Our hotel customers want room service, parcels and late-night orders taken to guests' doors without sending a person up in the lift.
We need an indoor hotel delivery robot: a wheeled machine with a locked cargo compartment that finds its own way along corridors.

1. Carry 20 kg in at least 30 litres, on two levels of up to 10 kg each.
2. Travel at 1.2 m/s on tile and carpet, climb 5 degree ramps fully laden, and cross 10 mm door and lift sills going forward.
3. Turn on the spot inside a 650 mm circle. Stand no taller than 1,100 mm and weigh no more than 65 kg empty.
4. Work nine hours on a charge, driving half the time, and refill within ten hours on our existing dock. The dock charges 24 V packs with 5 A through two level contacts, 80 mm wide, 128 and 164 mm above the floor, and sends infrared homing beams.
5. Keep the cargo behind a powered door that opens at least 90 degrees, holds against a 200 N pull at its lock, and presses with no more than 15 N at its free edge. Staff must reach the goods with a flat battery.
6. Guests use a touchscreen of at least 10 inches, standing. Status lights must show from the front and both sides.
7. Detect people, furniture and descending stairs, and stop within 0.6 m from full speed. The emergency stop must not depend on software. Unpowered, the robot holds itself on a ramp, yet staff can release it and push it away.
8. A spilled 0.25 litre cup must not reach the electrics, on a ramp either.
9. Battery and drive wheels are changed without taking off the upper body.
10. We need 3,000 a year. We assemble service machines at benches with hand tools, and do no welding.

# The design

**What the floor asks of the wheels**

I take 55 kg empty and 20 kg of cargo: 75 kg, or 736 N. A 5 degree ramp pulls back with 64 N. With 4% for carpet, another 29 N, each of two 165 mm wheels needs 93 × 0.0825 / 2 = 3.8 N m. A bought 6.5 inch hub motor gives 7 N m rated and 14 N m peak, and reaches 1.2 m/s at 139 rpm. A geared motor beside each wheel would take the width that the battery and suspension need.

The turning circle places the axle. With driven wheels 140 mm ahead of the middle and castors behind, the tail would sweep a radius of about 397 mm, a circle of 794 mm. So the drive wheels stand on the centre line, 370 mm apart, with two castors ahead and two behind. The bumper is 522 by 514 mm and its corners reach about 281 mm from the middle: a 562 mm circle.

Six wheels on a rigid plate would leave the driven ones hanging over a hollow, so each has 15 mm of travel either way. Its carrier runs on two 16 mm hardened guides in long ball bushes. The wheel stands 65 mm outboard of them. Its 186 N makes 12 N m, or 6 N m on each 70 mm bush. Spread along the bush, that is a couple of some 130 N at its ends, against a rating of 1,230 N. Two springs a side press with 72 N each. With about 8.5 kg of wheels and carriers, the tyres carry 371 N, or roughly 223 N of grip at a friction of 0.6. The empty robot weighs 540 N, so 169 N stays on the castors. Much stiffer springs would lift them.

Sills are harder. Laden, the front castors carry about 180 N. A 60 mm castor meeting a 10 mm sill needs 180 × 1.12 = 201 N of push, nearly all the grip. I put a fixed twin wheel 33 mm ahead of each castor pair, 5 mm off the floor. It splits the step: the push falls to 180 × 0.66 = 119 N there, and to 180 × 0.70 = 126 N at the castors. The drive wheel then needs a friction of 0.54. At 15 mm it would need 0.70, so I aim for 10 mm.

**Stopping, and holding still**

Each motor has an 8 N m spring-applied brake: 16 / 0.0825 = 194 N at the floor, three times the ramp's pull and still under the grip. The emergency stop has two contacts in series. When either opens, the wheel driver brakes at 1.5 m/s², which takes 480 mm from full speed. Within a second the drive and brake relays fall, without software. A yellow rocker in the rear hatch frees the brakes for pushing; with a dead pack, each brake's hand lever does, reached under the bumper.

**Seeing out through the waist**

A lidar on the head would look over a suitcase, and one behind the front panel would see half a circle at most. I cut a slot from 370 to 391 mm above the floor and give up a 90 degree wedge at the back. The robot is then in two pieces, so the upper body stands on six aluminium posts, 16 mm thick and 72 mm long, all inside that wedge. The cable trunk climbs there too.

A range sensor behind the tinted front panel looks at the floor 640 mm ahead of the castors, against the 480 mm stop. Two depth cameras, seven sonars and four downward sensors fill in the rest. The bumper's safety edges switch after 2 mm and give 6 mm more, which serves only at creeping speed.

**A door without a handle**

A panel that slides upward would need almost the door's own height above it, and there is less than 100 mm under the cap. Two small doors would double motors and latches. One leaf, 286 mm from hinge to free edge, swings 105 degrees.

The cushion takes 0.7 N m to close, a ramp about 0.2 and acceleration about 0.1, so 2 N m is enough. The head board's current limit holds it there: 7 N at the edge. The motor cannot stand on the hinge, because its gearbox needs 20 mm to the front and the skin leaves about 15. It sits 262.5 mm back and drives through a toothed belt. A worm gear holds the door but cannot be pushed back, so a clutch slips at 3 N m on the motor, 2.6 N m on the door and 9 N at the edge. Fingers at the hinge side meet a soft switching strip.

A solenoid bolt rated at 300 N locks the free edge at half height. Without power, a pin through the left shell pushes the bolt back.

**Structure and how it is made**

The bottom plate is 8 mm steel. It takes the castors' M10 threads, and its 10 kg lies 70 mm above the floor. Higher up, deck and head plate are aluminium, joined by four 20 mm extruded uprights. I do not let the shells carry load: hinge and lock need one metal frame between them, and the shells must come off.

At 3,000 a year moulds are justified for the ABS shells, skirt and liner, whose curved walls, bosses and ledges come out in one piece. Plates and brackets are laser-cut and folded, since a press tool for each would serve few pieces. Posts are sawn and tapped. Screws, clinch nuts, rivets, snaps and adhesive join the pieces, so nothing is welded.

The cargo room is one moulded ABS liner with ledges for a lift-out aluminium shelf. Plugs close the holes through which a driver reaches the shells' screws. A drip tray lies on its floor.

The 24 V, 40 Ah pack lies flat at the back on acetal rails that lift it 1 mm over the bumper's rim. Boards sit on a shelf above it. Motor leads have slack for the suspension, and the trunk parts at a plug on that shelf and at the computer's and router's sockets.

**Assembly and service**

The base is built upward from the bottom plate: castors, suspensions, battery guard, boards, sensor panel, top plate. Deck and uprights follow, then liner, right shell, door, head plate, left shell, door drive and cap. The waist ring is screwed under the deck in a bead of silicone, which also closes the screw holes and, before the shells go on, the gaps round trunk and spine. The skirt follows, in two halves that slide level from front and back; battery and hatch come last. The pack leaves through the hatch once its retainer is off. A wheel drops out after four screws from below, once its leads are unplugged behind the skirt.

**Check against the brief**

1. Payload met: 100 N on each level. Across the middle of the 2 mm shelf it makes 100 × 270 / 4 / (282 × 2² / 6) = 36 MPa, and 5052-H32 yields at about 190; the lower level lies on the deck. Volume met: about 38 litres.
2. Speed met. Ramp met: 3.8 of 7 N m. Sills not shown, even going forward and slowly: the drive wheels need 0.54 of an assumed 0.6, and 0.60 on carpet with the castors' drag. The tyres need a grippier tread; to be tested. In reverse the castors swing round and the fixed wheels lead by only 7 mm.
3. Circle 562 mm and height 996 mm: met. Mass 55 kg is an estimate, to be weighed.
4. Nine hours at 95 W use 855 of 960 Wh, and 10 kg of ballast on carpet takes 98 × 0.04 × 1.2 × 4.5 = 21 Wh more: enough with a new pack by calculation, to be tested, and 9% is little for ageing. The power board must hold the brakes off on less than their full 28 W, as a larger pack would refill more slowly. Refill takes 40 / 5 = 8 hours: met only if the robot sleeps on the dock. Awake, its 60 W take half of the dock's 120 W, and ten hours are missed. So the control board puts computer and screen to sleep there, darkens the lights and drops the drive relay until the pack is full. At most 24 × (5 − 40 / 10) = 24 W may remain. Without the computer's 15 W, the screen's 12 and the lights' 9, it is 60 − 36 = 24 W, less what the idle wheel driver takes: to be measured. The strips match the dock's contacts in width and height, and a receiver takes its beams; but they lie 8 mm inside the bumper's back, so the contacts' reach must be checked on the dock.
5. Opening angle met at 105 degrees. Edge force met at 7 N driven and 9 N at slip. The bolt's rating covers 200 N; the mounted lock is to be tested. Access with a flat battery met: the pin frees the bolt, and the door is pulled open against the clutch. Anyone with a 3 mm rod can do the same, so the hole needs a lockable cover. The lower free corner is softer: I estimate 6 mm of movement at 50 N.
6. 11.6 inch screen, 976 mm above the floor for a standing guest; light bars in front, and a belt round the sides: met.
7. The robot stops 480 mm after the signal, ramp included, which leaves 0.1 s to react: to be tested. If the wheel driver itself failed, only the relays would stop it, up to a second later and well beyond 0.6 m: missed. Both relays must fall at once, but only on a wider base, for the empty robot nods forward in so hard a stop. The brakes alone need 75 × 1.2² / (2 × (194 − 64)) = 0.42 m down the ramp, and with 10 kg of ballast 85 × 1.2² / (2 × (194 − 73)) = 0.51 m. Relays and brakes must then act within (0.6 − 0.51) / 1.2 = 0.075 s, which the test must show. Detection of people, furniture and stairs is to be tested. Holding and release met.
8. The tray holds 1.3 litres level and about 0.5 litre on the ramp: enough for a cup at rest or at steady speed. A stop at 1.5 m/s² tilts the liquid by another 9 degrees, and some then runs over the rim; more does in an emergency stop on the brakes alone, which with little cargo reaches 194 / 55 = 3.5 m/s² and tilts it by 20; a spill from the shelf can also run down beside the tray. The first can land on the deck in front of the liner, the second reaches the liner's plugged floor: to be tested. So the deck is sealed with silicone to the waist ring below, holes included, as a basin for what runs over. It holds about 0.6 litre level, 0.2 down the ramp and 0.16 in the hardest stop. The tray, with its 22 mm rim, then keeps another 0.12: together 0.28 litre for a cup of 0.25, which leaves little for a surge. What misses the tray has the basin alone. Down the ramp anything over 0.2 litre would run over its rim, and in the hardest stop anything over 0.16 litre over the door's sill, toward the lidar: a whole cup beside the tray is too much for it: missed. The shelf must get a rim, some 26 mm high to keep a cup at 20 degrees, and set behind the latch, which now stands in the splash.
9. Met; for a wheel, the skirt's halves come off to reach its plugs.
10. The processes suit 3,000 a year. Drivers, spanners, a riveter and a hot iron do the bench work; clinched nuts and standoffs need a press, so the sheet supplier must set them.

The weak spot I cannot accept is stability. A small footprint under a tall body means that a steady push at the head rocks the empty robot on its springs from about 20 N. With the rear castors turned inward, a backward push tips it at about 60 N: once it leans 6 degrees, its weight has a lever of some 104 mm left, and 540 × 104 / 950 = 59 N. With the castors trailing it takes about 80 N. A loss of power at full speed drops the brakes at once, and the empty robot then nods forward. Both castor pairs must move outward, with a larger bottom plate and bumper, and the charging strips must move back with the bumper to reach the dock; the turning circle leaves 44 mm all round. How far, and how much ballast the spare 10 kg must add, is to be worked out and tested. The router's aerials stand in the plastic body, but metal still shades part of their view. Reception is to be measured; if it is weak, they must move up under the cap.

**What comes next**

The model that follows lacks the wider base, its ballast, the relays that fall at once, the grippier tread, the shelf's rim, the release hole's cover and the brakes' lower holding power. They hold up its release, and so does every test named above.

1. Work out the base, then test the harder emergency stop on it, empty, and laden down the ramp.
2. Give the shelf its rim, then spill a cup on each level, and make an emergency stop on the ramp.
3. Measure the draw on the dock.

design.py (build123d, millimetres) builds the pieces and their assembly, and ends with product, the parts list, where each made piece names the folder of its shop programs. Its other words: bodies: what moves as one, the first standing still; joins: how the copies of a body hold; joints: a tree, each at 0 in the pose drawn; after: joints that move first; holds_by: the pair that keeps a setting, or hand, or load; stops: copies that meet at the end of a range; couples: gears, screws, belts and cables; rolls: how it runs on the floor; springs: their two ends; order: each copy with the way it comes from, and how far; show: about six seconds of the product at work; along: threaded on before the wire is fixed; carries: the load of its use; yearly: how many are made in a year; spec: the ratings, loads, sizes and flows of such a product; drives: what moves each axis; tools: tool points with their payload; harnesses: wires and cables with their ends, holds and runs, cut to length. Part 1 of 4:

FILE: design.py
"""Hotel room-service robot. It drives toward -y; shells and plates are drawn about the middle of its base."""
import functools
import math

from build123d import *

# ---------------------------------------------------------------- skin
WALL = 3
GAP = 2  # round the door
DRAFT, KEEL = 0.6, 0.9  # degrees
FIT, BOND = 0.3, 0.15  # round lenses and panels; their glue line
# A section is (half width, reach to the front, reach to the back, roundness): 1 is an ellipse, 0 a square with round corners.
BODY_ROWS = {
    400: (225, 225, 225, 0.97), 450: (218, 213, 218, 0.86), 500: (209, 194, 209, 0.62), 550: (200, 186, 201, 0.46),
    600: (191, 182, 194, 0.33), 650: (183, 179, 187, 0.23), 700: (178, 177, 182, 0.17), 750: (178, 177, 182, 0.15),
    800: (180, 178, 183, 0.14), 850: (182, 179, 185, 0.12), 900: (184, 180, 187, 0.1), 950: (186, 181, 189, 0.08),
    1000: (184, 179, 187, 0.08)}
RING, WAIST, SHOULDER = BODY_ROWS[400], BODY_ROWS[700], BODY_ROWS[950]
SKIRT_FOOT, SKIRT_HEAD, BUMPER = (240, 244, 244, 0.72), (225, 225, 225, 0.97), (261, 257, 257, 0.74)
BUMPER_Z0, BUMPER_WALL = 44, 4
SKIRT_Z0, SKIRT_Z1 = 78, 360
FOOT_Z1 = 97  # top of the band round the skirt's foot
SPLIT, SPLIT_Y = 0.4, 80  # the seams between the skirt's two halves and its top; behind SPLIT_Y the rear half rises to the waist
FLANK = [(0, 99), (131, 101), (171, 156), (180, 195), (169, 204), (174, 218), (166, 234), (151, 242), (154, 259), (120, 272), (0, 275)]  # the raised panel on each side: y, z
FLANK_PROUD = 0.8
SLOT_Z0, SLOT_Z1 = 370, 391
WEDGE_Y = -135  # tip of the lidar's blind wedge
RING_Z1, SILL_X = 409, 141
BELT_Z, BELT_H, BELT_DEEP = 701, 31, 6
SEAM_Z, SEAM_SLOPE = 953, 6
CROWN, CROWN_Z, CROWN_SLOPE = (149, 120, 118, 0), 979, 8
SCREEN_Y, GLASS_W, GLASS_L, GLASS_T = -20, 280, 172, 1.5
LIT_W, LIT_L = 256, 144
LCD_W, LCD_L, LCD_T = 268, 158, 9  # outline of a standard 11.6 inch module
DOOR_X, DOOR_Z0, DOOR_Z1 = 158, 428, 905
PINCH_W, PINCH_T = 6, 5  # the soft switching strip in the seam on the hinge side
DOOR_HEEL = DOOR_X - PINCH_W - 1  # the door's edge on that side
DOOR_TOP = [(109, 906.5), (72, 922), (52, 903), (0, 912)]  # almost level over the hinge, to swing clear of the brow
NOTCH = [(63, 934), (54, 911), (0, 921)]
RIDGE_X, RIDGE_Z, RIDGE_W, RIDGE_H, RIDGE_PROUD = 95, 499, 90, 10, 1.5
BUCKLE_W, BUCKLE_H, SWELL_W, SWELL_H = 76, 35, 108, 55
BUTTON_D = 19
LEAD_HOLE = 12  # under the belt
POD_X, POD_Z0, POD_EAVE, POD_Z1 = 231, 815, 884, 944
POD_LENS_W, POD_LENS_L, POD_LENS_AT = 50, 44, 35  # its middle, up the roof from the eave
POD_SCREWS, POD_SEAT = [(-30, 921), (30, 921)], 180.5  # y, z; x under their heads
POD_TOWER, TOWER_SEAT, TOWER_X = (14, 832), 214.5, 217  # the third screw sits in a well
POD_BOARD_X, POD_BOARD_Z, POD_BOARD = 193, 870, (56, 22)
PANEL_X, PANEL_Z0 = 75, 102
CAMERA_Z = 266
LIGHT_BAR = [(78, 101), (99, 101), (103, 180), (116, 262), (78, 262)]
GRILLE_X, GRILLE_Z0, GRILLE_PITCH, GRILLE_SLOT = 92, 272, 8.2, 3.6
GRILLE_ENDS = [123, 128, 133, 137, 141, 144, 145, 145, 145, 145, 145]
GRILLE_RIB_X, GRILLE_RIB = 135, 3
SONARS, SONAR_D = [(35, 159, 0), (41.5, 280, 90), (68, 327, 110)], 16  # bearing from straight ahead, z, turn of the socket toward the back
PINHOLES, PINHOLE_D = [(35.5, 222), (52, 330)], 5  # bearing, z
HATCH_W, HATCH_H, HATCH_Z = 186, 204, 185
HATCH_Y, HATCH_DEEP = 248, 40  # its flat outer face
HATCH_SCREWS = [(x, HATCH_Z + z) for x in (-87, 87) for z in (-80, 86)]
OPENING_X, OPENING_Z1 = 79, 280  # behind the hatch; the battery passes it
REAR_SONAR_Z, DOCK_EYE_Z = 192, 102
STRIP_Z, STRIP_W, STRIP_H, STRIP_T = (128, 164), 80, 14, 1  # charging strips
FAN_AT, SWITCH_AT, FREE_AT = (-22, 240), (42, 240), (42, 204)  # x, z of fan, main switch and brake release
STOP_Y, STOP_Z, STOP_WALL, STOP_HOLE = 183.5, 937, 3, 31  # face and thickness of the stop's bracket; its collar passes the shells

# ---------------------------------------------------------------- chassis
WHEEL_D, WHEEL_W, TRACK = 165, 45, 370
AXLE_Z, AXLE_D, AXLE_FLATS, AXLE_L = WHEEL_D / 2, 20, 18, 79
BRAKE_D, BRAKE_L = 103, 21  # 2 x 8 N m is 194 N at the floor: laden, from 1.2 m/s, 290 to a stop on the level and 440 down a ramp of 5 degrees
CASTORS = [(x, y) for y in (-163, 163) for x in (-115, 115)]
CASTOR_D, CASTOR_W, CASTOR_TRAIL, CASTOR_STEM = 60, 14, 20, 10
# A fixed wheel leads each pair of castors, just clear of the floor. It takes 10 of a sill of 15, and leaves 6 to the castors: laden, that needs 200 N of the tyres' 223.
SILL_LEAD, SILL_CLEAR, SILL_HOLES = 33, 5, [(0, -31), (0, 31)]
SILL_CASTORS = [(0, y + CASTOR_TRAIL - SILL_LEAD) for _, y in CASTORS[::2]]
SILL_SCREWS = [(x + u, y + v) for x, y in SILL_CASTORS for u, v in SILL_HOLES]
PLATE_Z, BASE_T, PLATE_T = 66, 8, 4  # the thick bottom plate takes the castors' threads and keeps the weight low
FLOOR = PLATE_Z + BASE_T
WELL_X, WELL_Y = 211, 88
TRAVEL = 15
GUIDE_X, GUIDE_Y, GUIDE_D, GUIDE_L = 120, 52, 16, 120
CARRIER_W, CARRIER_L, CARRIER_H = 40, 144, 30
CARRIER_Z = AXLE_Z + AXLE_FLATS / 2
CLAMP_W, CLAMP_L, CLAMP_H, CLAMP_GAP, CLAMP_SCREWS = 30, 56, 25, 0.5, (15, 38)
CLAMP_X = (CARRIER_W - CLAMP_W) / 2
BALL_BUSH_D, BALL_BUSH_L, BUSH_SHOULDER, SHOULDER_D = 28, 70, 2, 18  # linear ball bush LM16LUU
RUNNING_FIT, LEAD_IN, END_THREAD = 0.04, 0.5, 14
CLINCH = {3: (4.2, 6.3, 1.5), 4: (5.4, 7.9, 2)}  # self-clinching nuts: shank, body and height
INSERT_D, INSERT_L = 4, 5.7  # heat-set insert M3
SINK_M4 = 2.24 * 4  # countersink for ISO 10642
PITCHES = {3: 0.5, 4: 0.7, 5: 0.8, 6: 1, 10: 1.5}
BRIDGE_Z, BRIDGE_T, BRIDGE_HOLES = 190, 10, [(0, -25), (0, 25)]
SPRING_D, SPRING_WIRE, SPRING_COILS, SPRING_FREE = 36, 2.8, 7, 98  # 72 N each: grip for a sill when laden, and weight left on the castors when empty
SPRING_Z = CARRIER_Z + CARRIER_H  # round the ball bush below and the bump sleeve above
SPRING_L = BRIDGE_Z - SPRING_Z
POST_D, TOP_Z = 16, 318
TOP = TOP_Z + PLATE_T
POSTS = [(s * x, y) for x, y in ((88, -108), (175, -102), (165, 118)) for s in (-1, 1)]
NECK_POSTS = [(s * x, y) for x, y in ((28, -78), (110, 25), (100, 138)) for s in (-1, 1)]
SKIRT_SCREWS = [(s * x, y) for x, y in ((95, -125), (190, 32)) for s in (-1, 1)]
STRAP_W, STRAP_T, STRAP_X = 30, 3, 201  # a strap hangs from the top plate behind each upright seam of the skirt, and both halves are screwed to it
STRAP_HOLES, SEAM_SCREW_Y, SEAM_SCREW_Z = [(STRAP_X, -8), (STRAP_X, 8)], 9, (115, 300)
BUMPER_SCREWS = [(s * x, t * y) for x, y in ((100, 218), (186, 160)) for t in (-1, 1) for s in (-1, 1)]
EDGE_Z, EDGE_H, EDGE_FACE, EDGE_SEAT = 48, 14, 5, 17  # the safety edges; face and seat are set in from the bumper's outside
EDGE_SCREWS = [(s * x, -y) for x, y in ((45, 224), (160, 187), (220, 75)) for s in (-1, 1)]  # of the front carrier; the rear one is turned round
EDGE_LEAD = (55, 223)  # bearing and radius of the hole for its lead
BATTERY, BATTERY_Y = (150, 180, 114), 105
RAIL_X, RAIL_W, RAIL_L, RAIL_T = 50, 20, 176, 5
RAIL_HOLES, RAIL_SUNK = [(0, -78), (0, 78)], 1.5  # the screws' heads lie under the running face
BATTERY_Z = FLOOR + RAIL_T
SHEET = 2  # brackets, guard and shelf; also their inner bend radius
GUARD_W, GUARD_FOOT, GUARD_TAB, PAD_T, PAD_FREE = 160, 20, 40, 6, 8
GUARD_X, GUARD_Z = BATTERY[0] / 2 + 0.5, BATTERY_Z + BATTERY[2] + 1
GUARD_SCREWS = [(s * (GUARD_X + 15), BATTERY_Y + y) for s in (-1, 1) for y in (-35, 50)]
RETAINER_Y, RETAINER_T, RETAINER_SCREWS = BATTERY_Y + BATTERY[1] / 2 + PAD_T, 3, [(-10, GUARD_Z + 14), (10, GUARD_Z + 14)]
SHELF_Z, SHELF_Y1 = BRIDGE_Z + BRIDGE_T, 176
SHELF_SCREWS = [(s * (GUIDE_X + x), y) for s in (-1, 1) for x, y in BRIDGE_HOLES]
SHELF_LEGS = [(-115, 120), (115, 120)]
LIDAR_Y = -172
FACE_Y, FACE_X, WING_ANGLE, WING_L = -200, 50, 34, 126  # the sensor panel and its two wings
BAR_BOARD, BAR_AT = (150, 22), (24, 182)  # along the wing, z
SPEAKER_AT = (62, 292)
DROP_EYE, DROP_TURN = (50, 206), 6  # the drop sensors look down 78 from the nearest swivel axis, round which a castor sweeps 55
DROP_HOLES, DROP_SOCKET = [(-12, 0), (20, 0)], 33  # from the eye; the socket stands beside the pack's way out
RANGER_Z, RANGER_ARM, RANGER_TILT = 162, 49, 20  # the floor ranger sees a stair 640 ahead of the castors; stopping from 1.2 m/s at 1.5 m/s2 takes 480
RANGER, HOOD_T, HOOD_GRIP = (28, 20, 13), 6.4, 3  # its case; the rubber hood from its face to the black panel
RANGER_HOLES, RANGER_SCREWS = [(-19, 0), (19, 0)], [(-15, RANGER_Z - 12), (15, RANGER_Z - 12)]
FACE_SCREWS = [(-35, FACE_Y + 14), (35, FACE_Y + 14)]
LIDAR_SCREWS = [(-14, LIDAR_Y + 14), (14, LIDAR_Y + 14)]
CAMERA_HOLES = [(-22.5, 0), (22.5, 0)]
TRUNK, TRUNK_HOLE = (-154, 62), 24
WAIST_PLUG = (-143, 38, SHELF_Z + SHEET + 3.5)  # it lies on the board shelf
# Boxed units: length, width, height, x, y; two ears with two holes each stand out along x.
DRIVER, COMPUTER, ROUTER = (130, 96, 32, 0, -128), (130, 100, 38, 0, 70), (84, 60, 24, 0, -119)
EAR = 6
POWER_BOARD, CONTROL_BOARD, HEAD_BOARD = (130, 100, 72, 118), (120, 100, -72, 118), (130, 90, -20, -18)  # length, width, x, y
BOARD_T, BOARD_EDGE, STANDOFF_L, FUSE_AT = 1.6, 5, 10, (-14.4, -24)

# ---------------------------------------------------------------- body frame, door and head
DECK_Z = SLOT_Z1 + WALL
DECK_T = 6
DECK = DECK_Z + DECK_T
UPRIGHT, UPRIGHT_X, UPRIGHT_Y, UPRIGHT_CORE = 20, 153, 88, 10
UPRIGHTS = [(x, y) for y in (-UPRIGHT_Y, UPRIGHT_Y) for x in (-UPRIGHT_X, UPRIGHT_X)]
SHELL_SCREW_Z = (605, 845)
HEAD_Z, HEAD_T = 903, 4
HEAD = HEAD_Z + HEAD_T
LINER_X, LINER_Y0, LINER_Y1, LINER_DRAFT, LEDGE_Z, LEDGE = 142, -134, 163, 1, 650, 6
ACCESS_D, DECK_ACCESS_D = 8, 15  # holes in the liner, through which a driver reaches the screws of shells, pods, cap and deck
SIDE_ACCESS = [*[(y, z) for y in (-UPRIGHT_Y, UPRIGHT_Y) for z in SHELL_SCREW_Z], POD_TOWER]
SPINE_Y, SPINE_TAB = 171, 10
LINER_SCREWS = [(x, y) for x in (-100, 100) for y in (-110, 110)]
TRAY_W, TRAY_L, TRAY_Y, TRAY_H, TRAY_WALL, TRAY_FEET = 228, 300, -4, 22, 2, 3  # the drip tray holds 1.3 litres, and passes the open door
TRAY_Z = DECK + WALL + TRAY_FEET
HINGE_X, HINGE_Y, DOOR_SWING = DOOR_HEEL - 23, -160, 105
HINGE_D, HINGE_FLATS, HINGE_BUSH_D = 8, 6, 10
BUSH_FLANGE, BUSH_L = 2, 3
SHAFT_L, SHAFT_KEY, SHAFT_FLAT_Z, SHAFT_FLAT = 50, 12, 23, 6
CRANK_T, CRANK_HUB, CRANK_SCREWS = 8, 19, [(HINGE_X - 16, HINGE_Y), (HINGE_X - 46, HINGE_Y)]
TAIL_ANGLE, TAIL_L, TAIL_EDGE, DOOR_STOP_D, DOOR_STOP_L = 20, 30, 7, 12, 8
LEAF_Y, LEAF_X, LEAF_Z0, LEAF_Z1 = -144, 148, 434, 894  # the door's inner panel
LEAF_HEEL = HINGE_X + 12
DOOR_SCREWS = [(x, z) for x in (-128, 128) for z in (460, 595, 735, 860)]
BRACE_X, BRACE_W, BRACE_H, BRACE_Z0, BRACE_Z1 = -72, 40, 15, LEAF_Z0 + 6, LEAF_Z1 - 6  # a riveted tube keeps the door from twisting
RIVET_D, RIVET_HOLE = 4, 4.1
BRACE_RIVETS = [(BRACE_X + x, z) for x in (-12, 12) for z in (452, 592, 736, 876)]
LATCH_X, LATCH_Y, LATCH_Z, LATCH_STROKE = -112, -128, 668, 10  # half way up the door, just above the shelf
BOLT_NOTCH = 26  # in the liner; the door is lifted onto its post with the bolt thrown
RELEASE_D, RELEASE_AT = 3.2, (LATCH_Y - 1, LATCH_Z)  # without power, a pin through the left shell pushes the bolt back, and on its bevel wedges the door 6 ajar
KEEPER_X, KEEPER_T, KEEPER_Z0, KEEPER_H = -145.5, 3, LATCH_Z - 32, 44
KEEPER_SCREWS = [(-UPRIGHT_Y, LATCH_Z + z) for z in (-22, 3)]  # y, z
BOLT_SENSOR_HOLES = [(-8, -20), (8, -20)]  # from the bolt
DOOR_TEETH, MOTOR_TEETH, BELT_TEETH, TOOTH_PITCH, DRIVE_ANGLE = 14, 16, 120, 5, 95  # HTD 5M
DRIVE_BELT_W, PITCH_LINE, BELT_BACK = 15, 0.57, 1.17
BELT_SPAN = (BELT_TEETH - (DOOR_TEETH + MOTOR_TEETH) / 2) * TOOTH_PITCH / 2
DRIVE_BELT_Z, DRIVE_Z = HEAD + 17.5, HEAD + 30
DRIVE_POSTS = [(70, 22), (45, -22), (190, 24)]  # along and across the belt
MOUNT_T, MOUNT_H, MOUNT_SLOTS = 3, 44, [(0, -30), (-22, 52)]
MOTOR_HOLES = [(x, y) for x in (-35, 13) for y in (-15, 15)]
CAP_POSTS = [(x, y, length) for y, length in ((-116, 45), (140, 70)) for x in (-70, 70)]
DOOR_LEAD, DOOR_LEAD_X, DOOR_LEAD_Z = (HINGE_X - 46, -139), HINGE_X - 32, 770  # through the head plate; tied on the door
LAMP_LEADS, SENSOR_LEAD, GROMMET_HOLE = [(-160, 0), (160, 0)], (-UPRIGHT_X, -114), 14
LATCH_HOLES = [(x, z) for x in (-10, 10) for z in (-19, 19)]
STOP_SCREWS = [(-22, 168), (22, 168)]
AERIAL, AERIAL_Y, AERIAL_Z = (20, 100, 3), (-32, 32), 750
EYE_Y, EYE_Z = -148, 927
EYE_SCREWS = [(-28, EYE_Y + 16), (28, EYE_Y + 16)]

UP = (Align.CENTER, Align.CENTER, Align.MIN)
DOWN = (Align.CENTER, Align.CENTER, Align.MAX)
CUT, KEEP = Mode.SUBTRACT, Mode.INTERSECT


def tan(degrees):
    return math.tan(math.radians(degrees))


def sloped(z, slope):
    return Plane((0, 0, z), x_dir=(1, 0, 0), z_dir=(0, -tan(slope), 1))


def level(z):
    return Plane.XY.offset(z)


def front(y):
    """The upright plane at y, seen from the front: it takes (x, z) and faces -y."""
    return Plane.XZ.offset(-y)


def side(x):
    """The upright plane at x: it takes (y, z) and faces +x."""
    return Plane.YZ.offset(x)


def wing(hand, along, z, out=0):
    """A place on the front of the sensor panel's right (1) or left (-1) wing, facing outward."""
    return Pos(hand * FACE_X, FACE_Y, z) * Rot(0, 0, hand * WING_ANGLE) * Pos(hand * along, -out, 0) * Rot(90, 0, 0)


def edge_place(bearing, radius):
    return Rot(0, 0, bearing) * Pos(0, -radius, FLOOR)


SCREEN_AT = sloped(CROWN_Z, CROWN_SLOPE).location * Pos(0, SCREEN_Y, 0)
CAMERA_AT = Pos(0, FACE_Y, CAMERA_Z) * Rot(90, 0, 0)
EYE_AT = Pos(0, EYE_Y, EYE_Z) * Rot(90, 0, 0)
TAIL_AT = Pos(HINGE_X, HINGE_Y) * Rot(0, 0, TAIL_ANGLE)
DOOR_STOP = tuple((TAIL_AT * Rot(0, 0, DOOR_SWING) * Pos(TAIL_L, TAIL_EDGE + DOOR_STOP_D / 2)).position)[:2]
DRIVE_AT = Pos(HINGE_X, HINGE_Y, DRIVE_Z) * Rot(0, 0, DRIVE_ANGLE)
MOUNT_AT = DRIVE_AT * Pos(BELT_SPAN, 0, HEAD - DRIVE_Z)
MOTOR_AT = MOUNT_AT * Pos(0, 0, MOUNT_H) * Rot(0, 0, 90) * Rot(0, 180, 0)
RANGER_AT = Pos(0, FACE_Y - SHEET / 2, RANGER_Z) * Rot(90 + RANGER_TILT, 0, 0) * Pos(0, RANGER_ARM, SHEET / 2)
ENDS = [Location(), Rot(0, 0, 180)]  # front and rear
DROP_SENSORS = [Pos(s * DROP_EYE[0], t * DROP_EYE[1], FLOOR) * Rot(0, 0, 90 - s * (90 + t * DROP_TURN)) for t in (-1, 1) for s in (-1, 1)]
SIDE_LEAN, FRONT_LEAN = (math.degrees(math.atan2(low - high, SLOT_Z1 - SKIRT_Z0)) for low, high in zip(SKIRT_FOOT[:2], SKIRT_HEAD))
STRAP_FACE = Pos(SKIRT_FOOT[0] - WALL - 0.45, 0, SKIRT_Z0) * Rot(0, -SIDE_LEAN, 0) * Pos(0, 0, -SKIRT_Z0) * side(0).location  # it takes (y, z)
STOP_AT = Pos(0, STOP_Y, STOP_Z) * Rot(-90, 0, 0) * Rot(0, 0, 90)
BOLT_SENSOR_AT = Plane((KEEPER_X - KEEPER_T, LATCH_Y, LATCH_Z), x_dir=(0, -1, 0), z_dir=(-1, 0, 0)).location


def spot(place, x=0, y=0, z=0):
    return [round(v, 3) for v in (place * Pos(x, y, z)).position]


def way(place, x=0, y=0, z=0):
    return [round(a - b, 3) for a, b in zip(spot(place, x, y, z), spot(place))]


def grid(dx, dy, x=0, y=0):
    return [(x + a * dx / 2, y + b * dy / 2) for a in (-1, 1) for b in (-1, 1)]


def ear_holes(unit):
    return grid(unit[0] + 2 * EAR, unit[1] - 20, *unit[3:])


def board_holes(board):
    return grid(board[0] - 2 * BOARD_EDGE, board[1] - 2 * BOARD_EDGE, *board[2:])


def lamp_holes(board):
    return [(s * (board[0] / 2 - BOARD_EDGE), 0) for s in (-1, 1)]


def both_sides(half):
    return half + [(-x, z) for x, z in half[::-1] if x]


def shape(points, radius=0, grow=0):
    """A polygon as a sketch, grown all round and with round corners."""
    corners = [Vector(p) for p in points]
    if sum(a.cross(b).Z for a, b in zip(corners, corners[1:] + corners[:1])) < 0:
        corners.reverse()
    normals = [(b - a).normalized().cross(Vector(0, 0, 1)) for a, b in zip(corners, corners[1:] + corners[:1])]
    with BuildSketch() as sketch:
        Polygon(*[p + (normals[k - 1] + normals[k]) * (grow / (1 + normals[k - 1].dot(normals[k]))) for k, p in enumerate(corners)], align=None)
        if radius:
            fillet(sketch.vertices(), radius)
    return sketch.sketch


def oblong(width, height, radius=0, *at):
    with BuildSketch() as sketch:
        with Locations(*(at or [(0, 0)])):
            RectangleRounded(width, height, radius) if radius else Rectangle(width, height)
    return sketch.sketch


def discs(diameter, *at):
    with BuildSketch() as sketch:
        with Locations(*(at or [(0, 0)])):
            Circle(diameter / 2)
    return sketch.sketch


def pad(plane, sketch, depth, mode=Mode.ADD, **more):
    """Extrudes a sketch from a plane, in the piece that is being built."""
    return extrude(plane * sketch, amount=depth, mode=mode, **more)


def turned(points, mode=Mode.ADD):
    """Revolves an outline of (radius, z), in the piece that is being built."""
    revolve(Plane.XZ * shape(points), Axis.Z, mode=mode)


def prism(plane, sketch, depth, taper=0):
    face = (plane * sketch).face()
    return Solid.extrude_taper(face, face.normal_at() * depth, taper) if taper else Solid.extrude(face, face.normal_at() * depth)


def flared(y, sketch, depth):
    """A prism that has the sketch's size at y in front, and narrows by the draft toward the back."""
    face = -(front(y) * sketch).face()
    return Solid.extrude_taper(face, face.normal_at() * depth, DRAFT)


def hoop(section, z, inset=0, slope=0, keel=0):
    """The smooth outline of a section at height z, set in by inset. keel: the draft on each side of a seam down the back."""
    half, ahead, behind, roundness = section

    def at(turn):
        s, c = math.sin(turn), math.cos(turn)
        r = roundness + (1 - roundness) * (s ** 10 + c ** 10) ** -0.1
        x = -half * r * s
        return Vector(x, behind * r * c + tan(keel) * max(0, 60 - abs(x)) ** 2 / 120 if c > 0 else ahead * r * c)

    turns = [(k + (0 if keel else 8)) * math.pi / 32 for k in range(64)]
    points = [at(t) + Vector(0, 0, inset).cross((at(t + 0.001) - at(t - 0.001)).normalized()) for t in turns]
    points = [Vector(p.X, p.Y, z + p.Y * tan(slope)) for p in points]
    return Wire([Edge.make_spline(points + points[:1] if keel else points, periodic=not keel, parameters=list(range(65)))])


def stack(*hoops):
    """A solid with straight flanks through hoops of (section, z, inset, slope, keel)."""
    return Solid.make_loft([hoop(*h) for h in hoops], ruled=True)


@functools.cache
def skin(inset=0):
    return Solid.make_loft([hoop(section, z, inset, keel=KEEL) for z, section in BODY_ROWS.items()])


@functools.cache
def waist(inset):
    return stack((WAIST, BELT_Z - 70, inset, 0, KEEL), (WAIST, BELT_Z + 70, inset, 0, KEEL))


@functools.cache
def cone(inset=0, below=0):
    """The skirt's whole body; below carries it on past the rim."""
    return stack((SKIRT_FOOT, SKIRT_Z0 - below, inset - below / 20), (SKIRT_HEAD, SLOT_Z1 - inset, inset))


def cone_section(z):
    share = (z - SKIRT_Z0) / (SLOT_Z1 - SKIRT_Z0)
    return [low + share * (high - low) for low, high in zip(SKIRT_FOOT, SKIRT_HEAD)]


@functools.cache
def column(inset):
    """The room inside the skirt's wall, carried on past both its ends."""
    return stack(*[(cone_section(z), z, inset) for z in (SKIRT_Z0 - 40, SLOT_Z1 + 30)])


@functools.cache
def banded(inset=0):
    """The cone with the band round its foot."""
    section = cone_section(FOOT_Z1)
    return stack((SKIRT_FOOT, SKIRT_Z0, inset - 0.5), (section, FOOT_Z1 - 1.5, inset - 1.1), (section, FOOT_Z1, inset), (SKIRT_HEAD, SLOT_Z1, inset))


def on_flank(body, bearing, z):
    """A place on a body's flank, facing outward with its y upward. The bearing counts from straight ahead."""
    ray = Vector(0, -1).rotate(Axis.Z, bearing)
    point, normal = max(body.find_intersection_points(Axis((0, 0, z), ray)), key=lambda hit: hit[0].dot(ray))
    return Plane(point, x_dir=Vector(0, 0, 1).cross(normal), z_dir=normal).location


SKIRT_SONARS = [on_flank(banded(), hand * bearing, z) * Rot(0, 0, -hand * turn) for hand in (-1, 1) for bearing, z, turn in SONARS]
SKIRT_HOLES = [(place, SONAR_D + 0.2) for place in SKIRT_SONARS] + [(on_flank(banded(), hand * bearing, z), PINHOLE_D) for hand in (-1, 1) for bearing, z in PINHOLES]
SEAM_SCREWS = {way: [place * STRAP_FACE * Pos(way * hand * SEAM_SCREW_Y, z, WALL + 0.42 + FLANK_PROUD * (z < FLANK[-1][1])) for hand, place in zip((1, -1), ENDS) for z in SEAM_SCREW_Z]
               for way in (-1, 1)}  # of the front half and of the rear one
SEAM_HOLES = {half: [(place, 4.5) for place in places] for half, places in SEAM_SCREWS.items()}


# ================================================================ base shells
def make_bumper():
    """The soft skin over the two safety edges."""
    with BuildPart() as bumper:
        add(stack((BUMPER, BUMPER_Z0, 0), (BUMPER, SKIRT_Z0 - 9, 0.6), (BUMPER, SKIRT_Z0 - 3, 3), (BUMPER, SKIRT_Z0, 9)))
        add(stack((BUMPER, BUMPER_Z0 - 1, BUMPER_WALL), (BUMPER, FLOOR - 5, BUMPER_WALL + 0.7), (BUMPER, FLOOR, 9)), mode=CUT)
        pad(level(PLATE_Z), oblong(420, 428, 154), 20, CUT)
        pad(level(PLATE_Z), discs(4.5, *BUMPER_SCREWS), 20, CUT)
    return bumper.part


def edge_seat():
    return stack((BUMPER, EDGE_Z, EDGE_SEAT), (BUMPER, PLATE_Z, EDGE_SEAT + 0.4))


EDGE_LEAD_AT = on_flank(edge_seat(), EDGE_LEAD[0], EDGE_Z + EDGE_H / 2 - 2)


def make_edge_carrier():
    """Half a hoop under the bottom plate, which backs a safety edge all along."""
    with BuildPart() as carrier:
        add(edge_seat())
        add(stack((BUMPER, EDGE_Z - 1, EDGE_SEAT + WALL), (BUMPER, PLATE_Z - WALL, EDGE_SEAT + WALL + 0.4)), mode=CUT)
        add(stack((BUMPER, EDGE_Z, EDGE_SEAT + 23.5), (BUMPER, PLATE_Z + 1, EDGE_SEAT + 24)), mode=CUT)
        pad(level(EDGE_Z), oblong(2 * WELL_X + 2, 2 * WELL_Y, 3), 20, CUT, taper=1)
        pad(Rot(0, 0, EDGE_LEAD[0]) * Pos(0, -BUMPER[1], EDGE_Z), oblong(8, 30), 9, CUT, taper=2)  # the edge's lead passes here
        pad(level(PLATE_Z), discs(4.5, *EDGE_SCREWS), -WALL, CUT)
        split(bisect_by=front(-3))
    return carrier.part


@functools.cache
def slot(grow=0):
    """The lidar's view, with its bevelled lower lip. The wedge that is left hides posts and cables."""
    tip = WEDGE_Y + grow * math.sqrt(2)
    with BuildPart() as view:
        pad(level(SKIRT_Z1 - 8), oblong(520, 520), 50)
        pad(level(SKIRT_Z1 - 9), shape([(0, tip), (480, tip + 480), (-480, tip + 480)], 20 - grow), 52, CUT, taper=3)
        add(stack((SKIRT_HEAD, SKIRT_Z1 - 10 - grow, grow / 2 - 9), (SKIRT_HEAD, SLOT_Z0 - grow, grow / 2 + 6)), mode=CUT)
    return view.part


def panel_outline(grow=0):
    return shape(both_sides([(PANEL_X, PANEL_Z0), (PANEL_X, SLOT_Z0 + 2)]), 3, grow)


def bar_outline(hand, grow=0):
    return shape([(hand * x, z) for x, z in LIGHT_BAR], 3, grow)


def rear_rise(gap=0):
    """The part of the rear half that stands between the shoulder and the roof, seen from the side."""
    low, top = SKIRT_Z1 - 10, SLOT_Z1 - WALL - SPLIT + gap
    return shape([(SPLIT_Y - gap, low), (260, low), (260, top), (SPLIT_Y - gap + (top - low) * tan(3), top)])


@functools.cache
def skirt_wall(drilled):
    with BuildPart() as wall:
        add(banded() - slot())
        add(prism(side(-260), shape(both_sides(FLANK), 2), 520) & column(-FLANK_PROUD))
        pad(front(HATCH_Y - HATCH_DEEP), discs(8.2, *HATCH_SCREWS), WALL - HATCH_DEEP, taper=DRAFT)
        add(column(WALL), mode=CUT)
        pad(front(HATCH_Y - WALL), discs(2.9, *HATCH_SCREWS), HATCH_DEEP, CUT, taper=DRAFT)
        if drilled:
            add([prism(place * Pos(0, 0, -2 * WALL), discs(diameter), 3 * WALL) for place, diameter in SKIRT_HOLES + SEAM_HOLES[-1] + SEAM_HOLES[1]], mode=CUT)
    return wall.part


def skirt_half(way, drilled):
    """The front (-1) or rear (1) half. Either slides off level, with the upper body in place."""
    outline = oblong(260, SKIRT_Z1, 0, (way * (130 + SPLIT / 2), SKIRT_Z1 / 2))
    return skirt_wall(drilled) & prism(side(-260), outline + rear_rise() if way > 0 else outline, 520)


def make_skirt(drilled=True):
    with BuildPart() as skirt:
        add(skirt_half(-1, drilled))
        pad(front(-190), oblong(100, 36, 4, (0, CAMERA_Z)), 70, CUT)  # the camera looks through the black panel
        pad(front(-190), oblong(40, 36, 4, (0, spot(RANGER_AT, z=RANGER[2])[2])), 70, CUT)  # and so does the floor ranger
        for hand in (-1, 1):
            pad(front(-170), bar_outline(hand), 90, CUT)
            with BuildSketch(front(-160)):
                for row, end in enumerate(GRILLE_ENDS):
                    ribbed = end > GRILLE_RIB_X + GRILLE_RIB / 2 + GRILLE_SLOT
                    for a, b in [(GRILLE_X, GRILLE_RIB_X - GRILLE_RIB / 2), (GRILLE_RIB_X + GRILLE_RIB / 2, end)] if ribbed else [(GRILLE_X, end)]:
                        with Locations((hand * (a + b) / 2, GRILLE_Z0 + row * GRILLE_PITCH)):
                            SlotOverall(b - a, GRILLE_SLOT)
            extrude(amount=90, mode=CUT)
    return skirt.part


def make_rear_skirt(drilled=True):
    with BuildPart() as skirt:
        add(skirt_half(1, drilled))
        pad(front(260), shape(both_sides([(OPENING_X, SKIRT_Z0 - 10), (OPENING_X, OPENING_Z1)]), 8), 60, CUT)
    return skirt.part


def skirt_top_room(inset=WALL):
    return stack((cone_section(SKIRT_Z1 - 10), SKIRT_Z1 - 10, inset + 2.2), (SKIRT_HEAD, SLOT_Z1 - inset, inset + 2.2)) - slot(inset)


def make_skirt_top():
    """The floor of the lidar's slot and its blind wedge. It stays on the chassis, and its lip backs the edge of both halves."""
    seam = SKIRT_Z1 + SPLIT
    shoulder = cone_section(seam)
    lip = [(shoulder, SKIRT_Z1 - 4, WALL + 2 * SPLIT), (shoulder, seam - 0.1, WALL + SPLIT)]
    with BuildPart() as top:
        add(stack(*lip, (shoulder, seam, 0), (SKIRT_HEAD, SLOT_Z1, 0)) - slot())
        add(skirt_top_room(), mode=CUT)
        pad(side(-260), rear_rise(SPLIT), 520, CUT)  # the computer comes out under the roof
        pad(level(SLOT_Z0 - 10), discs(60, (0, LIDAR_Y)), 15, CUT)
        pad(level(SLOT_Z0 - 5), discs(4.5, *SKIRT_SCREWS), 10, CUT)
        pad(level(SLOT_Z1 - 5), discs(POST_D + 1, *NECK_POSTS), 10, CUT)
        pad(level(SLOT_Z1 - 5), discs(40, TRUNK), 10, CUT)
    return top.part


def make_black_panel():
    with BuildPart() as panel:
        add(cone(-2.7))
        pad(front(-170), panel_outline(), 90, KEEP)
        add(cone(-BOND), mode=CUT)
        add(prism(front(-170), oblong(42, 22, 4, (0, CAMERA_Z)), 90) - cone(-1.7), mode=CUT)  # polished eye
    return panel.part


def light_bar(hand):
    with BuildPart() as lens:
        add(prism(front(-195), bar_outline(hand, -FIT), 60, DRAFT) & cone(0.1))
        add(prism(front(-170), bar_outline(hand, 4), 90) & cone(WALL + BOND))  # bonding flange
        add(cone(WALL + 1.4), mode=CUT)
    return lens.part


def make_right_light_bar():
    return light_bar(1)


def make_left_light_bar():
    return light_bar(-1)


def make_hatch():
    rim = Plane((0, HATCH_Y - HATCH_DEEP, HATCH_Z), x_dir=(1, 0, 0), z_dir=(0, 1, 0))
    with BuildPart() as hatch:
        pad(rim, oblong(HATCH_W + 8, HATCH_H + 8, 20), HATCH_DEEP, taper=2)
        pad(rim, oblong(HATCH_W + 2, HATCH_H + 2, 17), HATCH_DEEP - WALL, CUT, taper=2)
        add(banded(-BOND), mode=CUT)
        pad(front(HATCH_Y), discs(SONAR_D + 0.2, (0, REAR_SONAR_Z), (0, DOCK_EYE_Z)), WALL, CUT)
        pad(front(HATCH_Y), discs(4, *HATCH_SCREWS), WALL, CUT)
        pad(front(HATCH_Y), discs(20.2, SWITCH_AT, FREE_AT), WALL, CUT)
        pad(front(HATCH_Y), discs(4.5, *grid(50, 50, *FAN_AT)), WALL, CUT)
        with BuildSketch(front(HATCH_Y)):
            for row in range(-3, 4):
                with Locations((FAN_AT[0], FAN_AT[1] + 8 * row)):
                    SlotOverall(56 - 3 * row * row, 4)
            with Locations(*[(s * (STRIP_W - STRIP_T) / 2, z) for s in (-1, 1) for z in STRIP_Z]):
                Rectangle(3 * STRIP_T + 0.4, STRIP_H + 0.4)
        extrude(amount=WALL, mode=CUT)
    return hatch.part


RING_SCREWS = [(-120, -110), (120, -110), (-195, 20), (195, 20)]


def make_waist_ring():
    with BuildPart() as ring:
        add(stack((RING, SLOT_Z1, 4), (RING, SLOT_Z1 + 5, 0), (RING, DOOR_Z0 - GAP - 0.5, 0.6)))
        pad(level(RING_Z1), shape(both_sides([(SILL_X, -120), (SILL_X, -240), (240, -240), (240, 240)])), 20, CUT, taper=-1)  # leaves the sill
        add(stack((RING, DECK_Z, 6), (RING, DECK_Z + 3, 4), (RING, DOOR_Z0, 3.4)), mode=CUT)
        pad(level(SLOT_Z1), discs(POST_D + 0.6, *NECK_POSTS), WALL, CUT)
        pad(level(SLOT_Z1), discs(TRUNK_HOLE + 8, TRUNK), WALL, CUT)
        pad(level(SLOT_Z1), discs(4.5, *RING_SCREWS), WALL, CUT)
        pad(level(SLOT_Z1), discs(11, (HINGE_X, HINGE_Y), *UPRIGHTS), WALL, CUT)
    return ring.part


# ================================================================ body shells
def door_outline(grow=0, heel=DOOR_X):
    return shape([(min(x, heel), z) for x, z in both_sides([(DOOR_X, DOOR_Z0), (DOOR_X, DOOR_Z1), *DOOR_TOP])], 6 - grow, grow)


def notch_outline():
    return shape(both_sides([(NOTCH[0][0] + 4, 944), *NOTCH[1:]]), 2)


def belt_band(grow=0, widening=2):
    """The belt's height round the right shell; it widens toward the side, which is its draft."""
    low = BELT_H / 2 - 1.6 + grow
    return prism(front(240), shape([(-2, BELT_Z - low), (220, BELT_Z - low - widening), (220, BELT_Z + low + widening), (-2, BELT_Z + low)]), 480)


def grooved(inset):
    return skin(inset) - (belt_band(inset) - waist(BELT_DEEP + inset))


@functools.cache
def make_right_shell(drilled=True):
    seat = UPRIGHT_X + UPRIGHT / 2
    bosses = [(y, z) for y in (-UPRIGHT_Y, UPRIGHT_Y) for z in SHELL_SCREW_Z]
    lamp_bosses = [(y, POD_BOARD_Z) for y, _ in lamp_holes(POD_BOARD)]
    top = [(y, SEAM_Z + 2.5 + y * tan(SEAM_SLOPE)) for y in (240, -240)]
    with BuildPart() as posts:
        pad(side(seat + 30), discs(8, *bosses), -30, taper=DRAFT)
        pad(side(seat + 30), oblong(18, 2.4, 0, *bosses), -30, taper=DRAFT)  # ribs bear on both lips of the upright's slot
        add(skin(WALL / 2), mode=KEEP)
    with BuildPart() as shell:
        add(grooved(0))
        pad(side(0.2), shape([(-240, RING_Z1), (240, RING_Z1), *top]), 240, KEEP)
        add(grooved(WALL), mode=CUT)
        pad(front(-120), door_outline(GAP), 120, CUT)
        pad(front(-120), oblong(2 * SILL_X + 1, 60, 0, (0, RING_Z1)), 120, CUT)
        pad(front(-120), notch_outline(), 120, CUT)
        pad(front(220), discs(STOP_HOLE, (0, STOP_Z)), 60, CUT)
        add(posts.part)
        add([prism(side(seat), discs(2.9, at), 40, DRAFT) & skin(WALL) for at in bosses], mode=CUT)
        pad(side(181.5), discs(6.5, *lamp_bosses), POD_BOARD_X - 181.5, taper=1)
        pad(side(POD_BOARD_X), discs(2.3, *lamp_bosses), -10, CUT)
        pad(side(POD_SEAT), discs(9, *POD_SCREWS), 2.5)
        pad(side(179.5), discs(13, POD_TOWER), TOWER_X - 179.5, taper=1)
        pad(side(170), discs(8.8, POD_TOWER), TOWER_SEAT - 170, CUT, taper=1)
        pad(side(170), discs(4, *POD_SCREWS, POD_TOWER), 50, CUT)
        pad(side(160), oblong(20, 14, 4, (0, POD_BOARD_Z)), 40, CUT)  # lamp leads
        if drilled:
            pad(side(160), discs(LEAD_HOLE, (0, BELT_Z)), 40, CUT)
    return shell.part


def other_hand(piece):
    with BuildPart() as mirrored:
        add(piece)
        mirror(about=Plane.YZ, mode=Mode.REPLACE)
    return mirrored.part


def make_left_shell():
    with BuildPart() as shell:
        add(other_hand(make_right_shell()))
        pad(side(-160), discs(RELEASE_D, RELEASE_AT), -30, CUT)
    return shell.part


def make_side_belt():
    with BuildPart() as belt:
        add(waist(-0.8) & belt_band(-FIT))
        add(waist(BELT_DEEP), mode=CUT)
        add(waist(1.4) & belt_band(-FIT - 1.1, -2), mode=CUT)  # room for the lamp strip
        pad(front(-120), oblong(2 * (DOOR_X + GAP), 60, 0, (0, BELT_Z)), 120, CUT)
        split(bisect_by=side(0.2))
    return belt.part


POD_ROOF = Plane((POD_X, 0, POD_EAVE), x_dir=(0, 1, 0), z_dir=(POD_Z1 - POD_EAVE, 0, POD_X - 189))
POD_FLANK = 7  # degrees by which front and back lean
POD_DRAFT = 2


def pod_body(inset=0):
    half = 40
    with BuildSketch() as outline:
        add(shape(both_sides([(half, POD_Z0 - 1), (half + (POD_Z1 - POD_Z0) * tan(POD_FLANK), POD_Z1)]), grow=-inset))
        fillet(outline.vertices().group_by(Axis.Y)[0], 18 - inset)
    with BuildPart() as body:
        pad(side(174), outline.sketch, POD_X - 174 - inset, taper=POD_DRAFT)
        split(bisect_by=POD_ROOF.offset(-inset), keep=Keep.BOTTOM)
        fillet([e for e in body.edges() if e.bounding_box().min.X > 180 and e.center().X > 200], 5 - inset)
    return body.part


def pod_window_outline(grow=0):
    return oblong(20 + 2 * grow, 52 + 2 * grow, 4 + grow, (211, 856))


def pod_lens_outline(grow=0):
    return oblong(POD_LENS_W + 2 * grow, POD_LENS_L + 2 * grow, 4 + grow, (0, POD_LENS_AT))


@functools.cache
def make_right_pod():
    with BuildPart() as posts:
        pad(side(210), discs(7.5, *POD_SCREWS), -30, taper=DRAFT)
        add(pod_body(WALL / 2), mode=KEEP)
    with BuildPart() as pod:
        add(pod_body())
        add(pod_body(WALL), mode=CUT)
        add(posts.part)
        add(skin(), mode=CUT)
        pad(side(POD_SEAT), discs(3, *POD_SCREWS), 20.5, CUT, taper=DRAFT)
        pad(side(POD_X - 2), discs(7.5, POD_TOWER), TOWER_X - POD_X + 2, taper=DRAFT)
        pad(side(TOWER_X), discs(2.9, POD_TOWER), POD_X - TOWER_X - 2.4, CUT, taper=DRAFT)
        add(prism(front(-20), pod_window_outline(), 60) - pod_body(1.5), mode=CUT)
        pad(front(-20), pod_window_outline(-3), 60, CUT)
        pad(POD_ROOF.offset(-1.5), pod_lens_outline(), 10, CUT, dir=(1, 0, 0))
        pad(POD_ROOF.offset(-1.5), pod_lens_outline(-3), 3, CUT, dir=(-1, 0, 0))
    return pod.part


def make_left_pod():
    return other_hand(make_right_pod())


@functools.cache
def make_right_pod_window():
    with BuildPart() as window:
        add(pod_body())
        pad(front(-20), pod_window_outline(-FIT), 60, KEEP)
        add(pod_body(1.5), mode=CUT)
    return window.part


def make_left_pod_window():
    return other_hand(make_right_pod_window())


def make_pod_lens():
    with BuildPart() as lens:
        pad(Plane.XY, oblong(POD_LENS_W - 2 * FIT, POD_LENS_L - 1.6, 4, (0, POD_LENS_AT - 0.5)), 1.5)
    return lens.part


def make_notch_window():
    with BuildPart() as window:
        add(prism(front(-172), shape(both_sides([(NOTCH[0][0], 935), *NOTCH[1:]]), 2, -FIT), 15, 2) & skin())
        add(prism(front(-150), shape(both_sides([(68, 936), (57, 909), (0, 917)]), 2), 60) & skin(WALL))  # bonding flange
        add(skin(WALL + 1.2), mode=CUT)
    return window.part


def cap_body(inset=0, below=0):
    lap = -WALL - 1.4
    return stack((SHOULDER, SEAM_Z - below, lap + inset - below / 30, SEAM_SLOPE), (SHOULDER, SEAM_Z + 6 - inset * 0.8, lap + 0.2 + inset, SEAM_SLOPE),
                 (CROWN, CROWN_Z - inset, inset / 4, CROWN_SLOPE))


def screen_recess(grow, deep):
    face = (SCREEN_AT * Pos(0, 0, -deep) * oblong(GLASS_W + 2 * grow, GLASS_L + 2 * grow, 6 + grow)).face()
    return Solid.extrude(face, (0, 0, deep + 1))


def make_cap():
    with BuildPart() as bosses:
        for x, y, length in CAP_POSTS:
            pad(level(HEAD + length), discs(2 * INSERT_D + 0.5, (x, y)), 15, taper=-1)
            add(prism(level(HEAD + length), discs(INSERT_D, (x, y)), 15) & cap_body(WALL, 2), mode=CUT)
        add(cap_body(WALL / 2, 2), mode=KEEP)
    with BuildPart() as cap:
        add(cap_body())
        add(cap_body(WALL, 2) - screen_recess(WALL, GLASS_T + WALL), mode=CUT)
        add(bosses.part)
        add(screen_recess(0.5, GLASS_T), mode=CUT)
        pad(SCREEN_AT * Pos(0, 0, -WALL), oblong(LCD_W + 2, LCD_L + 2, 2), 6, CUT, dir=(0, 0, 1), both=True)
    return cap.part


# ================================================================ door
def swell_outline(grow=0):
    """The belt across the door, which swells round the buckle."""
    h, top = BELT_H / 2 + grow, SWELL_H / 2 + grow
    with BuildSketch() as outline:
        upper = both_sides([(200, h), (SWELL_W / 2 - 6, h), (0, top + 3)])
        add(shape([(x, BELT_Z + z) for x, z in upper] + [(x, BELT_Z - z) for x, z in upper[::-1]]))
        fillet([v for v in outline.vertices() if abs(v.X) < 100], 60)
    return outline.sketch


def door_body(inset):
    return skin(inset) - (flared(-190, swell_outline(inset + 0.4), 70) - waist(BELT_DEEP + inset))


def make_door():
    seat = LEAF_Y - SHEET
    with BuildPart() as posts:
        pad(front(seat - 40), discs(8.2, *DOOR_SCREWS), -40, taper=DRAFT)
        add(skin(WALL / 2), mode=KEEP)
    with BuildPart() as door:
        add(door_body(0))
        pad(front(seat - 1), door_outline(heel=DOOR_HEEL), 100, KEEP)
        add([prism(front(seat - 10), oblong(RIDGE_W, RIDGE_H, 4, (x, RIDGE_Z)), 50, DRAFT) & skin(-RIDGE_PROUD) for x in (-RIDGE_X, RIDGE_X)])
        add(door_body(WALL), mode=CUT)
        add(posts.part)
        add([prism(front(seat), discs(2.9, at), 40, DRAFT) & skin(WALL) for at in DOOR_SCREWS], mode=CUT)
        pad(front(seat), discs(BUTTON_D + 1, (0, BELT_Z)), 60, CUT)
        pad(front(seat), oblong(14, 10, 3, (-46, BELT_Z), (46, BELT_Z)), 60, CUT)  # lamp leads
    return door.part


BUCKLE_Y = -WAIST[1] - 4


def door_belt_channel(grow=0):
    return waist(WALL - 0.8 - grow) & prism(front(-140), swell_outline(grow - WALL + 0.4), 50, DRAFT)


def make_door_belt():
    with BuildPart() as belt:
        add(waist(-0.8) & prism(front(-140), swell_outline(-FIT) & oblong(DOOR_X + DOOR_HEEL, 100, 0, ((DOOR_HEEL - DOOR_X) / 2, BELT_Z)), 50, DRAFT))
        add(waist(BELT_DEEP), mode=CUT)
        add(door_belt_channel(), mode=CUT)  # room for the lamp strips
        pad(front(-150), discs(BUTTON_D + 1, (0, BELT_Z)), 60, CUT)
    return belt.part


def make_buckle():
    with BuildPart() as buckle:
        with BuildSketch(front(BUCKLE_Y)) as outline:
            add(shape([(x, BELT_Z + z) for x, z in both_sides([(0, -BUCKLE_H / 2 - 2), (BUCKLE_W / 2, -8), (BUCKLE_W / 2, 8), (0, BUCKLE_H / 2 + 2)])]))
            fillet([v for v in outline.vertices() if abs(v.X) < 1], 45)
            fillet([v for v in outline.vertices() if abs(v.X) > BUCKLE_W / 2 - 1], 4)
        extrude(amount=-10, taper=-2)
        add(waist(-0.8), mode=CUT)
        pad(front(-150), discs(BUTTON_D + 0.2, (0, BELT_Z)), 60, CUT)
    return buckle.part


# ================================================================ chassis
def folded(points, thickness=SHEET):
    """The section of a bent sheet, from its middle line; the inner radius is one thickness."""
    line = [Vector(p) for p in points]
    ways = [(b - a).normalized() for a, b in zip(line, line[1:])]
    normals = [Vector(0, 0, 1).cross(w) for w in [ways[0], *ways, ways[-1]]]
    mitres = [(a + b) * (thickness / 2 / (1 + a.dot(b))) for a, b in zip(normals, normals[1:])]
    with BuildSketch() as section:
        add(shape([p + m for p, m in zip(line, mitres)] + [p - m for p, m in zip(line, mitres)][::-1]))
        for k in range(1, len(line) - 1):
            inward = mitres[k] * math.copysign(1, ways[k - 1].cross(ways[k]).Z)
            fillet(section.vertices().sort_by_distance(line[k] + inward)[0], thickness)
            fillet(section.vertices().sort_by_distance(line[k] - inward)[0], 2 * thickness)
    return section.sketch


def drop_holes(*holes):
    return [tuple(spot(place, *hole)[:2]) for place in DROP_SENSORS for hole in holes]


def tie_slots(*at, turn=0, width=4):
    """Pairs of slots for cable ties; the cable runs along y."""
    with BuildSketch() as slots:
        with Locations(*[Location(p, turn) for p in at]):
            with GridLocations(2 * width + 1, 0, 2, 1):
                SlotOverall(width + 4, width, rotation=90)
    return slots.sketch


GUIDES = grid(2 * GUIDE_X, 2 * GUIDE_Y)
RAILS = [Pos(x, BATTERY_Y, FLOOR) for x in (-RAIL_X, RAIL_X)]
RAIL_SCREWS = [tuple(spot(rail, *hole)[:2]) for rail in RAILS for hole in RAIL_HOLES]
CARRIER_SCREWS = [tuple(spot(place, *hole)[:2]) for place in ENDS for hole in EDGE_SCREWS]
STRAP_SCREWS = [tuple(spot(place, *hole)[:2]) for place in ENDS for hole in STRAP_HOLES]

EDGE_GROMMETS = [tuple(spot(place * edge_place(*EDGE_LEAD))[:2]) for place in ENDS]
FLOOR_TIES, CROSS_TIES = [(-104, -146), (-32, -34), (32, -34)], [(-62, -186), (62, -186)]
SHELF_TIES = [(-92, -15), (92, -15), (-73, -15), (73, 5)]
TOP_TIE, TRUNK_TIE = (14, -20), (-75, 56)
HEAD_TIES = [(DOOR_LEAD[0], -108), (-40, 80)]


def make_bottom_plate():
    with BuildPart() as plate:
        with BuildSketch(level(PLATE_Z)):
            RectangleRounded(460, 468, 174)
            for hand in (-1, 1):  # wheel, brake, axle clamp and motor lead come out downward through it
                well = [(WELL_X, WELL_Y), (160.5, WELL_Y), (160.5, BRAKE_D / 2 + 3), (138, BRAKE_D / 2 + 3), (138, 31), (102, 31), (102, 13), (58, 13)]
                add(shape([(hand * x, y) for x, y in well] + [(hand * x, -y) for x, y in well[::-1]], 3), mode=CUT)
            add(discs(6.6, *POSTS, *GUIDES, *SHELF_LEGS), mode=CUT)
            add(discs(CASTOR_STEM, *CASTORS) + discs(5, *SILL_SCREWS), mode=CUT)
            add(discs(4, *FACE_SCREWS, *RAIL_SCREWS, *BUMPER_SCREWS, *CARRIER_SCREWS, *GUARD_SCREWS, *ear_holes(DRIVER)), mode=CUT)
            add(discs(3, *drop_holes(*DROP_HOLES)), mode=CUT)
            add(discs(12, *drop_holes((0, 0))) + discs(GROMMET_HOLE, *EDGE_GROMMETS), mode=CUT)
            add(tie_slots(*FLOOR_TIES, width=6) + tie_slots(*CROSS_TIES, turn=90, width=6), mode=CUT)
        extrude(amount=BASE_T)
    return plate.part


def make_battery_rail():
    """The pack slides out on two of these, over the bumper and through the hatch."""
    with BuildPart() as rail:
        pad(Plane.XY, oblong(RAIL_W, RAIL_L, 6), RAIL_T)
        with Locations(*[(x, y, RAIL_T) for x, y in RAIL_HOLES]):
            CounterSinkHole(2.25, SINK_M4 / 2 + RAIL_SUNK, counter_sink_angle=90)
    return rail.part


def make_top_plate():
    with BuildPart() as plate:
        with BuildSketch(level(TOP_Z)):
            Circle(211)  # the sonars pass it as the skirt goes on
            add(discs(6.6, *POSTS, *NECK_POSTS), mode=CUT)
            add(discs(4.5, *FACE_SCREWS), mode=CUT)
            add(discs(4, *SKIRT_SCREWS, *ear_holes(COMPUTER), *ear_holes(ROUTER), *STRAP_SCREWS), mode=CUT)
            add(discs(3.4, *LIDAR_SCREWS), mode=CUT)
            add(discs(TRUNK_HOLE, TRUNK), mode=CUT)
            add(oblong(130, 64, 15, (10, 162)), mode=CUT)
            add(tie_slots(TOP_TIE), mode=CUT)
        extrude(amount=PLATE_T)
    return plate.part


def make_seam_strap():
    z = TOP + STRAP_T / 2
    foot = tuple((STRAP_FACE * Pos(0, FOOT_Z1, -STRAP_T / 2)).position)
    with BuildPart() as strap:
        pad(front(0), folded([(STRAP_X - 12, z), (foot[0] - (z - foot[2]) * tan(SIDE_LEAN), z), (foot[0], foot[2])], STRAP_T), STRAP_W / 2, both=True)
        pad(level(TOP), discs(4.5, *STRAP_HOLES), STRAP_T, CUT)
        pad(STRAP_FACE, discs(4, *[(s * SEAM_SCREW_Y, height) for s in (-1, 1) for height in SEAM_SCREW_Z]), STRAP_T + 1, CUT, both=True)
    return strap.part


def make_deck():
    with BuildPart() as plate:
        with BuildSketch(level(DECK_Z)):
            Circle(218)
            add(discs(6.6, *NECK_POSTS), mode=CUT)
            add(discs(5.5, *UPRIGHTS, (HINGE_X, HINGE_Y)), mode=CUT)
            add(discs(4, *RING_SCREWS, *LINER_SCREWS), mode=CUT)
            add(discs(TRUNK_HOLE, TRUNK) + spine_slot(), mode=CUT)
        extrude(amount=DECK_T)
        with Locations(*[(x, y, DECK) for x, y in NECK_POSTS]):
            CounterSinkHole(3.3, 6.72, counter_sink_angle=90)
    return plate.part


def end_holes(length, thread, deep):
    """A tapped hole in each end of the piece that is being built, with the tap drill beyond it."""
    core = thread - PITCHES[thread]
    for z, into in ((0, 1), (length, -1)):
        steps = [(0, 0), (thread / 2, 0), (thread / 2, deep), (core / 2, deep), (core / 2, deep + 3), (0, deep + 3 + 0.3 * core)]
        turned([(r, z + into * h) for r, h in steps], CUT)


def post(length):
    with BuildPart() as bar:
        Cylinder(POST_D / 2, length, align=UP)
        end_holes(length, 6, END_THREAD)
    return bar.part


def make_chassis_post():
    return post(TOP_Z - FLOOR)


def make_shelf_post():
    return post(SHELF_Z - FLOOR)


def make_neck_post():
    return post(DECK_Z - TOP)


def make_guide():
    with BuildPart() as guide:
        Cylinder(GUIDE_D / 2, GUIDE_L, align=UP)  # linear shaft, h6
        chamfer(guide.edges().filter_by(GeomType.CIRCLE), LEAD_IN)
        end_holes(GUIDE_L, 6, END_THREAD)
    return guide.part


def make_wheel_carrier():
    """The ball bushes stand on shoulders in H7 bores, in retaining compound."""
    with BuildPart() as carrier:
        Box(CARRIER_W, CARRIER_L, CARRIER_H, align=UP)
        for y in (-GUIDE_Y, GUIDE_Y):
            pad(Plane.XY, discs(SHOULDER_D, (0, y)), BUSH_SHOULDER, CUT)
            pad(level(BUSH_SHOULDER), discs(BALL_BUSH_D, (0, y)), CARRIER_H, CUT)
            pad(level(CARRIER_H), discs(BALL_BUSH_D + 2 * LEAD_IN, (0, y)), -LEAD_IN, CUT, taper=45)
        pad(Plane.XY, discs(6, *grid(*CLAMP_SCREWS, CLAMP_X)), CARRIER_H, CUT)
    return carrier.part


def make_axle_clamp():
    with BuildPart() as clamp:
        Box(CLAMP_W, CLAMP_L, CLAMP_H, align=UP)
        pad(level(CLAMP_H), oblong(CLAMP_W, AXLE_D + 0.2), CLAMP_GAP - AXLE_FLATS, CUT)
        pad(Plane.XY, discs(6.6, *grid(*CLAMP_SCREWS)), CLAMP_H, CUT)
    return clamp.part


def make_spring_bridge():
    with BuildPart() as bridge:
        Box(CARRIER_W, CARRIER_L, BRIDGE_T, align=UP)
        for y in (-GUIDE_Y, GUIDE_Y):
            pad(Plane.XY, discs(GUIDE_D + 0.2, (0, y)), FLOOR + GUIDE_L - BRIDGE_Z, CUT)
            pad(Plane.XY, discs(GUIDE_D + 0.2 + 2 * LEAD_IN, (0, y)), LEAD_IN, CUT, taper=45)
            pad(Plane.XY, discs(6.6, (0, y)), BRIDGE_T, CUT)
        pad(Plane.XY, discs(4, *BRIDGE_HOLES), BRIDGE_T, CUT)
    return bridge.part


def tube(outer, inner, length):
    with BuildPart() as piece:
        pad(Plane.XY, discs(outer) - discs(inner), length)
    return piece.part


def make_spring():
    return tube(SPRING_D, SPRING_D - 2 * SPRING_WIRE, SPRING_L)


def make_battery_guard():
    """A tunnel for the pack. The front tab stops it, and the rear one takes the retainer."""
    x, top = GUARD_X + SHEET / 2, GUARD_Z + SHEET / 2
    ahead, behind = BATTERY_Y - BATTERY[1] / 2 - 0.3 - SHEET / 2, RETAINER_Y - SHEET / 2
    with BuildPart() as guard:
        pad(front(BATTERY_Y), folded(both_sides([(x + GUARD_FOOT + 1, FLOOR + SHEET / 2), (x, FLOOR + SHEET / 2), (x, top)])), GUARD_W / 2, both=True)
        pad(side(0), folded([(ahead, top - 22), (ahead, top), (behind, top), (behind, top + 21)]), GUARD_TAB / 2, both=True)
        pad(level(FLOOR), discs(4.5, *GUARD_SCREWS), SHEET, CUT)
        pad(front(RETAINER_Y), discs(CLINCH[4][0], *RETAINER_SCREWS), SHEET, CUT)
    return guard.part
